Builders of food, wash-down and outdoor machinery need to fix a 50 mm bore ISO 15552 air cylinder to a flat machine base, with its rod parallel to the base. They need a foot mounting kit for one end cap, supplied with the fasteners that join it to the cap. Two identical kits carry one cylinder, one at each end, feet pointing outward.

One fitter with ordinary keys should be able to mount the cylinder. The kit itself must set the axis height before anything is tightened, and the rod must still be adjustable sideways to line up with its load. Cylinders often stand side by side, some on moving slides, so room and mass count. The kit is hosed down with mild alkaline cleaner. It must not rust or shed a coating. Sea spray is excluded.

| Item | Target or limit |
|---|---|
| Volume | 3,000 kits a year |
| Works cost | $10 a kit at most |
| Cap interface (ISO 15552) | Two M8 threads, 16 deep, 46.5 apart, 23.25 below the axis; round boss 39.76 to 40 across |
| Base interface (MS1) | Two M8 bolts with 16 mm washers, 45 apart, 32 from the cap face; holes 9 to 10 |
| Axis above base | 45 ±0.5 mm |
| Cap face to base | 90 ±1° |
| Thrust | 10 bar, both directions, shared by two kits; margin 1.5 on yield |
| One foot's bolts slack but in place | The other kit takes the full thrust without permanent bending |
| Height | Nothing above the cylinder axis |
| Width | 72 mm |
| Reach from cap face | 55 mm |
| Kit mass | 220 g |
| Temperature | -10 to 80 °C |

**Design reasoning**

**What the cylinder does to its feet**

At 10 bar the piston pushes with π/4 × 50² × 1.0 = 1,963 N, and the push reverses every stroke. Two kits share it, so each sees 982 N. If one foot's bolts go slack, the other sees all 1,963 N.

The thrust acts 45 mm above the base, which gives a tipping moment of 1,963 × 0.045 = 88 N·m on the pair. The long cylinder turns that into a push on one foot and a lift on the other. The thrust itself enters each mounting at the cap screws, 21.75 mm above the base, and that height sets the bending lever.

**An angle that stops below the axis**

The mounting has to join a vertical face to a horizontal one, so it is an angle. The open question is how the upright gets past the boss.

A closed plate with a round hole would locate the boss all round. Even with only 5 mm of metal over the boss it would stand 45 + 20 + 5 = 70 mm high, and nothing may rise above 45. I use an upright that is open at the top, with an arc cut into it. It is 41 mm high and leaves a horn on each side of the boss. The horns carry the flat seat up to about 19 mm above the screw line, which steadies the cap against tipping.

**A saddle that sets the height**

The cap holes are 10 mm, the coarse clearance for M8, to absorb errors in thread and hole position. That leaves 1 mm of play each way. On the screws alone, the cylinder could sink 1 mm before tightening, twice the height tolerance.

The arc therefore also works as a saddle. Its floor is 24.9 mm above the sole, 0.1 mm below a full-size boss at nominal height. The boss rests there while the screws are loose. Once they are tight, friction carries the load.

The arc radius is 25 mm against the boss's 20. A close-fitting arc cut slightly narrow would catch the boss on its flanks and hold it too high. With 25 mm the boss touches only near the floor, and moving it 1 mm sideways lifts it only about 0.1 mm.

**Stainless plate, 5 mm thick**

Plated steel is cheaper, but its coating chips at the bolts and then rusts. Aluminium suffers in alkaline cleaner. A moulded plastic foot would creep under screw clamping at 80 °C. That leaves stainless steel. With sea spray excluded, 304 is enough, and the cost aim rules out paying for 316.

The slack-foot case settles the thickness. The lever from the screws to the middle of the foot's thickness is 21.75 − 2.5 = 19.25 mm, and the 70 mm wide section has a modulus of 70 × 5² / 6 = 292 mm³.

- Shared thrust: 982 × 19.25 / 292 = 65 MPa.
- Full thrust on one bracket: 130 MPa, against a yield strength of 210 MPa.
- In 4 mm plate, full thrust gives 208 MPa here and 1,963 × 19.75 / 133 = 291 MPa across the base holes, and the bracket would stay bent.
- In 6 mm plate the kit comes to about 246 g, over the mass limit.

The foot is weaker across its two holes, where 50 mm of width remains. If the clamping under the washers is ignored, the stress there is 982 × 19.25 / 208 = 91 MPa shared. The full thrust, with its direct pull, gives 1,963 × 19.25 / 208 + 1,963 / (50 × 5) = 190 MPa. A 65 mm bracket would hold the washers too, but it would reach about 210 across the holes, the yield strength itself. That sets the width at 70 mm.

Heat takes more. By 80 °C 304 loses about a fifth of its yield strength, which would bring 210 MPa down to 168. The plate is therefore bought with a mill certificate for a yield strength of 260 MPa or more, which leaves about 208. The bracket must still take the full thrust on test before release.

**Fitting the holes and heads into the outline**

The screw heads are 13 mm across and need a flat seat. With an inside bend radius of 6.5 mm, the flat of the upright starts 11.5 mm above the sole. The lower edge of each head is at 15.25, so it clears the bend by 3.75 mm.

The 13 mm outline of a head pushed fully to one side still covers the hole's rounded rim, by 0.1 mm. An 11 mm hole would lose that cover.

At 70 mm wide, the bracket leaves 4.5 mm outside the base bolts' washers and stays inside the 72 mm limit. The foot is 47 mm long, 15 mm past its hole centres and inside the 55 mm reach. The base holes are 10 mm, the top of the permitted range, which gives the fitter 1 mm each way to line up the rod.

**Cut, bend, then drill two holes**

A progressive die for 5 mm stainless would have to be paid for by 3,000 pieces a year. Even at an assumed $15,000 it adds $5 to each kit in the first year, half the cost aim. Bought stainless angle would save the bend, but each piece would then need sawing and its arc milling. Laser cutting makes the outline, arc and base holes in one setting with no tooling, and a press brake makes the single bend.

The 6.5 mm inside radius is 1.3 thicknesses, comfortable for 304. Plate this thick needs a die opening of 6 to 8 thicknesses, say 32 mm, so metal within 16 mm of the bend line is drawn in. In the flat blank, the cap holes' edges would lie about 12 mm from that line and pull oval. Those two holes are drilled after bending, in a jig that locates on the sole. The arc floor, about 20 mm from the line, and the base holes, about 22 mm, can be cut in the blank.

The punch nose leaves a shallow line inside the bend. It is a process mark and is never engraved, since a cut line would be a notch in the loaded bend.

Tumbling rounds the edges to about 0.4 mm and clears burrs from both seating faces. Pickling and passivating follow.

**Bought screws**

Each kit is one bracket packed with two loose ISO 4762 M8 × 20 socket head screws in 304-type stainless, grade A2-70. Through 5 mm of plate they enter the cap by 15 mm. That is more than 1.5 diameters (12 mm) and less than the 16 mm thread. A 16 mm screw would enter only 11 mm, and a 25 mm one would bottom.

At 16 N·m each screw clamps with about 16 / (0.2 × 0.008) = 10 kN. Base bolts tightened alike hold 2 × 10 × 0.15 = 3 kN by friction under one foot, more than the full thrust.

**Mounting the cylinder**

1. Vent the cylinder and clean the cap faces and threads.
2. Put anti-seize on the screws, since stainless galls on stainless. Use thread locker instead where the machine vibrates.
3. Set each bracket on its cap, foot outward, and start both screws by hand.
4. Stand both feet on a flat surface, let the bosses rest in the saddles, and tighten the screws in turn with a 6 mm hex key.
5. Fit the base bolts loosely, align the rod with its load, and tighten.
6. Cycle slowly at low pressure and check the screws again.

**Check against the brief**

| Target | Verdict |
|---|---|
| 3,000 a year | Met: no dedicated press tooling |
| $10 a kit | Not costed; 304, laser blanks, one bend and standard screws serve it, but plate, cutting, bending, drilling, finishing, screws and packing must be priced and summed before release |
| Cap interface | Met: holes at 46.5 centres, 15 mm of thread engaged |
| Base interface | Met: 10 mm holes at 45 centres, 32 from the cap face |
| Axis 45 ±0.5 | To be tested: 44.53 to 45.25 if bend and arc together hold ±0.25, with the boss up to 1 mm off centre |
| 90 ±1° | To be tested on first bends |
| Shared thrust, margin 1.5 | Not fully shown: by calculation at 80 °C, 3.1 at the bend and 2.2 across the base holes, with direct pull included and clamping ignored. These leave out fatigue and the lift from tipping. Both must be worked out before release, the lift for the shortest cylinder, and the lift is still to be tested |
| One foot slack | To be tested: 190 MPa across the base holes with clamping ignored, against about 208 for the certified plate at 80 °C. That leaves out the lift from tipping, which the test must include |
| Below the axis | Met: 41 mm |
| Width 72 | Met: 70 mm |
| Reach 55 | Met: 47 mm |
| Mass 220 g | Met: about 213 g |
| -10 to 80 °C, wash-down | Met by material; crevices under the screw heads need inspection |

The design has these weak spots:

- The smallest boss leaves only 0.03 mm of the height tolerance. If first bends stray past ±0.25 mm, the arc must be cut after bending, located from the sole.
- The cap holes sit close to the bend, which costs a separate drilling step.
- The screw heads bear on narrow rings of 41 mm² at most. At 10 kN that is 243 MPa or more, so the seats may bed in. This is one reason for the second torque check.
- End-of-stroke impact comes on top of these stresses and is left to the cylinder's cushions. It stays open: the buyer must be asked for the moving mass and speed, and the stopping force worked out from them and the cushions' stopping distance.
- The slack-foot case is a reserve, not a way to run. Both feet must be kept tight, and a bent bracket is replaced.

design.py (build123d, millimetres) builds the pieces and their assembly, and ends with product, the parts list, where each made piece names the folder of its shop programs. Its other words: bodies: what moves as one, the first standing still; order: each copy with the way it comes from, and how far; stands: false if it is held, hung or bolted down; mounted: what a wall, door or bench holds; beside: lies by the product; part_of: the larger machine; yearly: how many are made in a year; spec: the ratings, loads, sizes and flows of such a product.

FILE: design.py
"""Stainless foot bracket (ISO 15552 MS1, bore 50) with its two cap screws."""
from math import atan, cos, degrees, pi, radians

from build123d import *


# Mating sizes: ISO 15552 MS1, bore 50
AXIS_HEIGHT = 45        # AH, sole to cylinder axis
CAP_PITCH = 46.5        # TG, square of the end cap's M8 threads
CAP_HOLE_D = 10
CAP_HOLE_Z = AXIS_HEIGHT - CAP_PITCH / 2
SPIGOT_D = 40           # B, the boss on either end cap
BASE_PITCH = 45         # TR
BASE_HOLE_X = 32        # AU, from the cap face
BASE_HOLE_D = 10

# Bracket
THICKNESS = 5           # 304 plate, certified to yield at 260 MPa or more
WIDTH = 70
LENGTH = 47
HEIGHT = 41
BEND_R = 6.5            # inside; 304 plate takes 1.25 thicknesses or more
BEND_OUTER_R = BEND_R + THICKNESS
CORNER_R = 3.5
EDGE_R = 0.4            # tumbled edges

# Saddle: the spigot rests on its floor, which sets the axis height while the screws are loose
ARC_R = 25
SPIGOT_PLAY = 0.1
ARC_Z = AXIS_HEIGHT - SPIGOT_D / 2 - SPIGOT_PLAY + ARC_R

# Line that the nose of the bending punch presses into the bend
PUNCH_R = 1.5
MARK_DEPTH = 0.1
MARK_LENGTH = 60

# Cap screw: ISO 4762 M8 x 20, A2-70
SCREW_D = 8
SCREW_LENGTH = 20
TIP_CHAMFER = 0.6
HEAD_D = 13
HEAD_HEIGHT = 8
HEAD_RIM_R = 0.8
SOCKET_AF = 6
SOCKET_DEPTH = 4
SOCKET_MOUTH_D = 7.2
SOCKET_CONE = 1

SCREW_TILT = degrees(atan((HEAD_D - SCREW_D) / 2 / (SCREW_LENGTH - TIP_CHAMFER)))
SCREW_Z = HEAD_D / 2 * cos(radians(SCREW_TILT))
SCREW_PLACES = [(80, -20, -22, 15), (82.5, -7, -6, 10)]    # x, y, heading, roll

# The cylinder stands on two brackets, which share its thrust
BORE = 50
RATED_BAR = 10
THRUST = round(pi / 4 * BORE ** 2 * RATED_BAR / 10 / 2)     # N on one bracket


def make_foot_bracket():
    """The cap face lies on x = 0 and the sole on z = 0."""
    with BuildPart() as bracket:
        # Bent angle
        with BuildSketch(Plane.XZ) as section:
            Polygon((0, 0), (LENGTH, 0), (LENGTH, THICKNESS), (THICKNESS, THICKNESS),
                    (THICKNESS, HEIGHT), (0, HEIGHT), align=None)
            fillet(section.vertices().sort_by_distance((THICKNESS, THICKNESS))[0], BEND_R)
            fillet(section.vertices().sort_by_distance((0, 0))[0], BEND_OUTER_R)
        extrude(amount=WIDTH / 2, both=True)

        # Corners of the foot and of the horns
        fillet(bracket.edges().filter_by(Axis.Z).group_by(Axis.X)[-1], CORNER_R)
        fillet(bracket.edges().filter_by(Axis.X).group_by(Axis.Z)[-1], CORNER_R)

        # Saddle for the spigot, and holes for the cap screws
        with BuildSketch(Plane.YZ):
            with Locations((0, ARC_Z)):
                Circle(ARC_R)
            with Locations((0, CAP_HOLE_Z)), GridLocations(CAP_PITCH, 0, 2, 1):
                Circle(CAP_HOLE_D / 2)
        extrude(amount=THICKNESS, mode=Mode.SUBTRACT)

        # Holes for the base bolts
        with Locations((BASE_HOLE_X, 0, THICKNESS)), GridLocations(0, BASE_PITCH, 1, 2):
            Hole(BASE_HOLE_D / 2)

        # Tumbled edges
        fillet(bracket.edges(), EDGE_R)

        # Punch line along the middle of the bend
        nose = BEND_OUTER_R - (BEND_R + MARK_DEPTH - PUNCH_R) * cos(radians(45))
        with Locations((nose, 0, nose)):
            Cylinder(PUNCH_R, MARK_LENGTH, rotation=(90, 0, 0), mode=Mode.SUBTRACT)
    return bracket.part


def make_cap_screw():
    """The head bears on z = 0 and the shank points down."""
    with BuildPart() as screw:
        with BuildSketch():
            Circle(HEAD_D / 2)
        extrude(amount=HEAD_HEIGHT)
        with BuildSketch():
            Circle(SCREW_D / 2)
        extrude(amount=-SCREW_LENGTH)
        fillet(screw.edges().sort_by(Axis.Z)[-1], HEAD_RIM_R)
        chamfer(screw.edges().sort_by(Axis.Z)[0], TIP_CHAMFER)

        # Hexagon socket with a chamfered mouth and a conical floor
        with BuildSketch(Plane.XY.offset(HEAD_HEIGHT)):
            RegularPolygon(SOCKET_AF / 2, 6, major_radius=False)
        extrude(amount=-SOCKET_DEPTH, mode=Mode.SUBTRACT)
        downward = (Align.CENTER, Align.CENTER, Align.MAX)
        with Locations((0, 0, HEAD_HEIGHT)):
            Cone(0, SOCKET_MOUTH_D / 2, SOCKET_MOUTH_D / 2, align=downward, mode=Mode.SUBTRACT)
        with Locations((0, 0, HEAD_HEIGHT - SOCKET_DEPTH)):
            Cone(0, SOCKET_AF / 2, SOCKET_CONE, align=downward, mode=Mode.SUBTRACT)
    return screw.part


def lying(x, y, heading, roll):
    return Pos(x, y, SCREW_Z) * Rot(Z=heading) * Rot(Y=90 - SCREW_TILT) * Rot(Z=roll)


if __name__ == "__main__":
    foot_bracket = make_foot_bracket()
    cap_screw = make_cap_screw()
    assembly = Compound(children=[
        Location((0, 0, 0)) * foot_bracket,  # Foot bracket-1
        *[lying(*place) * cap_screw for place in SCREW_PLACES],  # Cap screw
    ])

product = {
    "name": "Cylinder foot bracket, ISO 15552 MS1, bore 50",
    "yearly": 3000,
    "part_of": "pneumatic cylinder",
    "pieces": {
        "Foot bracket": {"folder": "foot_bracket", "material": "stainless steel 304",
                         "finish": "stainless steel"},
        "Cap screw": {"bought": f"ISO4762 M{SCREW_D}x{SCREW_LENGTH}",
                      "material": "stainless steel 304", "finish": "stainless steel"},
    },
    "bodies": {"frame": ["Foot bracket-1"]},
    "stands": False,
    "mounted": ["Foot bracket-1"],
    "beside": ["Cap screw-1", "Cap screw-2"],
    # The kit as sold; in use the screws pass through the upright into the end cap
    "order": [
        {"put": ["Foot bracket-1"]},
        {"put": ["Cap screw-1"], "from": [0, 0, 1], "travel": 20},
        {"put": ["Cap screw-2"], "from": [0, 0, 1], "travel": 20},
    ],
    "spec": {
        "mates": [["Foot bracket-1", "ISO foot 50"], ["Cap screw-1", "M8"], ["Cap screw-2", "M8"]],
        # The thrust reverses; it enters at the two screws and is put midway between them
        "loads": [{"on": "Foot bracket-1", "newtons": THRUST, "way": [way, 0, 0],
                   "at": [THICKNESS, 0, CAP_HOLE_Z]} for way in (-1, 1)],
        "size": [None, WIDTH, HEIGHT],
        "grams": 213,       # bracket and both screws
    },
}
